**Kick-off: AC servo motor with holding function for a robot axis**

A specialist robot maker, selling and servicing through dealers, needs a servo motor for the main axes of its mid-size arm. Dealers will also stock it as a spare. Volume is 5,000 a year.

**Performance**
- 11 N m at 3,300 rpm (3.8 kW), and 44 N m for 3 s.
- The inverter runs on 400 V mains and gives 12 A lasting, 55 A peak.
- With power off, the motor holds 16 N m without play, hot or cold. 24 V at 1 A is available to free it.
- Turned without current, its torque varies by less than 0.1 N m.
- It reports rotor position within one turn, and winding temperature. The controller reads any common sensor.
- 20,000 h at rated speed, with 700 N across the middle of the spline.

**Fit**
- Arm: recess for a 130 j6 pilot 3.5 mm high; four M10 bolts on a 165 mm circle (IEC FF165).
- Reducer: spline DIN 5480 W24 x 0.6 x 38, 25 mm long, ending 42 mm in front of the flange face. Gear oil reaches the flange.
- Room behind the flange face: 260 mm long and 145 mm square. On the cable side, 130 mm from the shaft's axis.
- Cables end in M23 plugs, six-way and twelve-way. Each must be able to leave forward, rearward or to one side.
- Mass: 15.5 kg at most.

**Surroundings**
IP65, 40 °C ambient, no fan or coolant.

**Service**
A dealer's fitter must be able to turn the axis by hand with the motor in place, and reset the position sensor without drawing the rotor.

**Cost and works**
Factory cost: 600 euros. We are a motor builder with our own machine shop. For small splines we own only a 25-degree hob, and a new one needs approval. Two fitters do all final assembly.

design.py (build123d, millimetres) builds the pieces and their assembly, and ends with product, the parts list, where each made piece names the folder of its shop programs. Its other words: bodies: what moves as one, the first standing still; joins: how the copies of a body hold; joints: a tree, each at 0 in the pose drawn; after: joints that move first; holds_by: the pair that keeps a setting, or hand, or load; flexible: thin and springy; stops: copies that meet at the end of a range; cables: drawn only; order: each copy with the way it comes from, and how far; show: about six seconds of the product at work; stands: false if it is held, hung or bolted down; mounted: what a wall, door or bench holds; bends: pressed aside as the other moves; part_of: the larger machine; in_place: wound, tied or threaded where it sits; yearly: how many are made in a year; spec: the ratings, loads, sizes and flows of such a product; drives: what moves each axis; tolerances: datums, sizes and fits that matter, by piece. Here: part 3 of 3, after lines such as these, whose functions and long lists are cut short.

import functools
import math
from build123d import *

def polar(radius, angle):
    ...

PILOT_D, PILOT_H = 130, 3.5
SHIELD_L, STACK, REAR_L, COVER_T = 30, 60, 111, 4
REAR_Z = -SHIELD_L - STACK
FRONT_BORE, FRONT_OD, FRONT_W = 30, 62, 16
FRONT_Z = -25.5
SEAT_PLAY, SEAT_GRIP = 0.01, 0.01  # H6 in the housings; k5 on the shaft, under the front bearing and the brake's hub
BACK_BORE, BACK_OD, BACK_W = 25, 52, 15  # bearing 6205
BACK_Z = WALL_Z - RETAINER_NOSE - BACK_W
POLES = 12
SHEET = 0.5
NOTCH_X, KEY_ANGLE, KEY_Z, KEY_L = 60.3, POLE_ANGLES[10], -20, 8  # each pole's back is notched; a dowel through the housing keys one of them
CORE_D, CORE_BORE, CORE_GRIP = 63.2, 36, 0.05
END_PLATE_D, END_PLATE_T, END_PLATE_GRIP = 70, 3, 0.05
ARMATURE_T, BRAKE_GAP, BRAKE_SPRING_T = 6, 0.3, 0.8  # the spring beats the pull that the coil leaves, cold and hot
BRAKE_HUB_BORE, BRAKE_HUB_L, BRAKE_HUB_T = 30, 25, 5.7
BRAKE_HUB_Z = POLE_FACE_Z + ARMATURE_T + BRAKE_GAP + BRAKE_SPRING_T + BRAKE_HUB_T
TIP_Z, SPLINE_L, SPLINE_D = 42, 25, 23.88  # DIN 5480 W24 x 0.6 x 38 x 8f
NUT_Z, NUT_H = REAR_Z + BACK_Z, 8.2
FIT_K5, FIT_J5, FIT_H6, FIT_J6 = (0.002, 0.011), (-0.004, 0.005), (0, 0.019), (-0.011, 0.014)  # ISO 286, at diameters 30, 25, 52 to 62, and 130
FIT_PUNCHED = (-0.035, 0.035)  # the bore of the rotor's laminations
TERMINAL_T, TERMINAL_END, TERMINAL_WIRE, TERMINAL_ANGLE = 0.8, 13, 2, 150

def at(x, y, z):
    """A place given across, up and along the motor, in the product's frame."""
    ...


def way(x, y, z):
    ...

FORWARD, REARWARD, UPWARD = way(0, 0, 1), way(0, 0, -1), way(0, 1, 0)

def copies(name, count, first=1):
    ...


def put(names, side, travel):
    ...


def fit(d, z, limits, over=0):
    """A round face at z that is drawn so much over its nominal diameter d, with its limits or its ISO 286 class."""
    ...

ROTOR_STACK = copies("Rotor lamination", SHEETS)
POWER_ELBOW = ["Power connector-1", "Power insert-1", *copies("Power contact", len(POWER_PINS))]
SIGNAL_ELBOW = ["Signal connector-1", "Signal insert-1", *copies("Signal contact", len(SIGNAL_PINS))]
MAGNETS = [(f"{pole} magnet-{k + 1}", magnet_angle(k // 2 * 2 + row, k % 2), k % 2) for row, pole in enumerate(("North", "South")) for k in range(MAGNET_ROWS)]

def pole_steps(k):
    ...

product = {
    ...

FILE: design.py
    "order": [
        *[pole_steps(k) for k in range(POLES)],
        {"group": "stator housing", "steps": [
            {"put": ["Stator housing-1"]},
            put("Stator dowel-1", way(*polar(1, KEY_ANGLE), 0), 15),
            put("Dowel-1", FORWARD, 15),
            put("Dowel-2", REARWARD, 15),
        ]},
        {"group": "stator", "steps": [
            {"put": ["@pole 1"]},
            *[put(f"@pole {k + 1}", REARWARD, 100) for k in range(1, POLES)],
            # The ring's back is spread with epoxy; the housing goes on hot, and the two stay at 150 C until the film has set
            put("@stator housing", FORWARD, 90),
            put(copies("Slot liner", POLES), FORWARD, 90),
            put(copies("Phase separator", POLES), FORWARD, 90),
            put("Temperature sensor-1", REARWARD, 15),
            put("Interconnection board-1", REARWARD, 10),
            put(copies("Lead sleeve", 3), REARWARD, 15),
            {"put": ["Potting-1"], "in_place": "poured"},
            put("Housing O-ring-1", FORWARD, 20),
            put("Housing O-ring-2", REARWARD, 20),
        ]},
        {"group": "rotor", "steps": [
            {"put": ["Shaft-1"]},
            put("Balancing plate-1", FORWARD, 140),
            put("Core key-1", way(1, 0, 0), 15),
            *[put(sheet, FORWARD, 140) for sheet in ROTOR_STACK],
            put("Balancing plate-2", FORWARD, 80),
            *[put([name], way(*polar(1, angle), 0), 10) for name, angle, _ in MAGNETS],
            {"put": ["Rotor band-1"], "in_place": "wound"},
            put(["Front bearing inner ring-1", "Front bearing outer ring-1"], FORWARD, 75),
            put("Brake key-1", way(1, 0, 0), 15),
            put(["Brake hub-1", "Brake spring-1", "Brake armature-1"], REARWARD, 115),
            # The shims are chosen from two readings of a depth gauge: pole face to inner ring in the housing, armature to spacer on the rotor
            put("Air-gap shim-1", REARWARD, 90),
            put("Spacer-1", REARWARD, 90),
        ]},
        {"group": "earth lead", "steps": [{"put": ["Earth terminal-1"]}, put("Earth sleeve-1", way(*polar(1, TERMINAL_ANGLE), 0), 10)]},
        # The O-rings go in greased
        {"group": "cover", "steps": [{"put": ["Cover-1"]}, put("Cover O-ring-1", FORWARD, 10)]},
        {"group": "plug", "steps": [{"put": ["Plug-1"]}, put("Plug O-ring-1", FORWARD, 15)]},
        {"put": ["Rear housing-1"]},
        put(["Rear bearing inner ring-1", "Rear bearing outer ring-1"], FORWARD, 105),
        put("Bearing retainer-1", FORWARD, 90),
        put(copies("Retainer screw", 3), FORWARD, 95),
        put("Dowel-3", FORWARD, 95),
        put(["Brake body-1", "Brake magnet-1", "Brake inner pole-1", "Brake coil-1"], FORWARD, 90),
        put(copies("Brake screw", 4), REARWARD, 50),
        put("Lead guard-1", FORWARD, 85),
        put("@rotor", FORWARD, 145),
        put("Bearing nut-1", REARWARD, 50),
        # With the brake released, its gap is tried through the guard's windows.
        # Against the magnets' pull, the shaft then stands between centres and the stator rides on the fixture's slide; draw wires take its leads up the ways.
        put("@stator", FORWARD, 155),
        put("Wave spring-1", FORWARD, 60),
        put("Flange shield-1", FORWARD, 80),
        put(copies("Housing screw", 4), FORWARD, 115),
        put("Shaft seal-1", FORWARD, 55),
        put("Resolver rotor-1", REARWARD, 40),
        put("Resolver washer-1", REARWARD, 20),
        put("Resolver nut-1", REARWARD, 20),
        # Direct current in two phases holds the rotor; the resolver's stator is turned until its sine vanishes, and is clamped there
        put("Resolver stator-1", REARWARD, 40),
        put(copies("Servo clamp", 3), REARWARD, 15),
        put(copies("Clamp screw", 3), REARWARD, 20),
        put("@earth lead", REARWARD, 40),
        put("Earth washer-1", REARWARD, 40),
        put("Earth screw-1", REARWARD, 45),
        put(copies("Plate O-ring", 2), UPWARD, 10),
        put("Connector plate-1", UPWARD, 10),
        put(copies("Plate screw", 4), UPWARD, 15),
        put(copies("Connector O-ring", 2), UPWARD, 10),
        # Each connector comes as one unit, with a ring in its swivel, and is turned to reach its screws; here the elbows follow them
        put(["Power base-1", "Signal base-1"], UPWARD, 15),
        put(copies("Connector screw", 8), UPWARD, 20),
        put(POWER_ELBOW, UPWARD, 15),
        put(SIGNAL_ELBOW, UPWARD, 45),
        put("@cover", REARWARD, 40),
        put(copies("Cover screw", 4), REARWARD, 25),
        put("@plug", REARWARD, 15),
        put(["Rating label-1", "Top label-1"], UPWARD, 5),
        put("Side label-1", way(-1, 0, 0), 5),
        put(copies("Cap", 2), FORWARD, 25),
    ],
    "show": [
        {"move": {"brake": BRAKE_GAP}, "seconds": 0.5},
        {"move": {"rotor": 1080}, "seconds": 2.5},
        {"move": {"rotor": 270}, "seconds": 1.7},
        {"move": {"rotor": 360}, "seconds": 0.8},
        {"move": {"brake": 0}, "seconds": 0.5},
    ],
    # Core and balancing plates go on warm, and stay tight on the shaft at 140 C. The pilot is that of IEC 60072 FF165.
    "tolerances": {
        "Shaft": {"features": [fit(FRONT_BORE, FRONT_Z + FRONT_W / 2, FIT_K5, SEAT_GRIP), fit(CORE_BORE, REAR_Z + STACK / 2, "js5"),
                               fit(BRAKE_HUB_BORE, BRAKE_HUB_Z - BRAKE_HUB_L / 2, FIT_K5, SEAT_GRIP), fit(BACK_BORE, NUT_Z + BACK_W / 2, FIT_J5)]},
        "Rotor lamination": {"features": [fit(CORE_BORE - CORE_GRIP, SHEET / 2, FIT_PUNCHED)]},
        "Balancing plate": {"features": [fit(CORE_BORE - END_PLATE_GRIP, END_PLATE_T / 2, "JS7")]},
        "Flange shield": {"features": [fit(FRONT_OD, FRONT_Z + FRONT_W / 2, FIT_H6, SEAT_PLAY), fit(PILOT_D, PILOT_H / 2, FIT_J6) | {"d": PILOT_D, "position": 0.05, "ra": 1.6}]},
        "Rear housing": {"features": [fit(BACK_OD, BACK_Z + BACK_W / 2, FIT_H6, SEAT_PLAY)]},
    },
    "stands": False,
    "mounted": ["Flange shield-1"],
    "part_of": "industrial robot",
    "spec": {
        "grams": 13900,
        "size": [277, 142, 188],
        "mates": [["Flange shield-1", "PCD 165"]],
        "volts": 400,
        "watts": 3800,
        "ip": 65,
        "loads": [{"on": "Shaft-1", "newtons": 700, "way": [0, 0, -1], "at": at(0, 0, TIP_Z - SPLINE_L / 2)}, {"joint": "rotor", "newton_metres": 44}],
    },
}
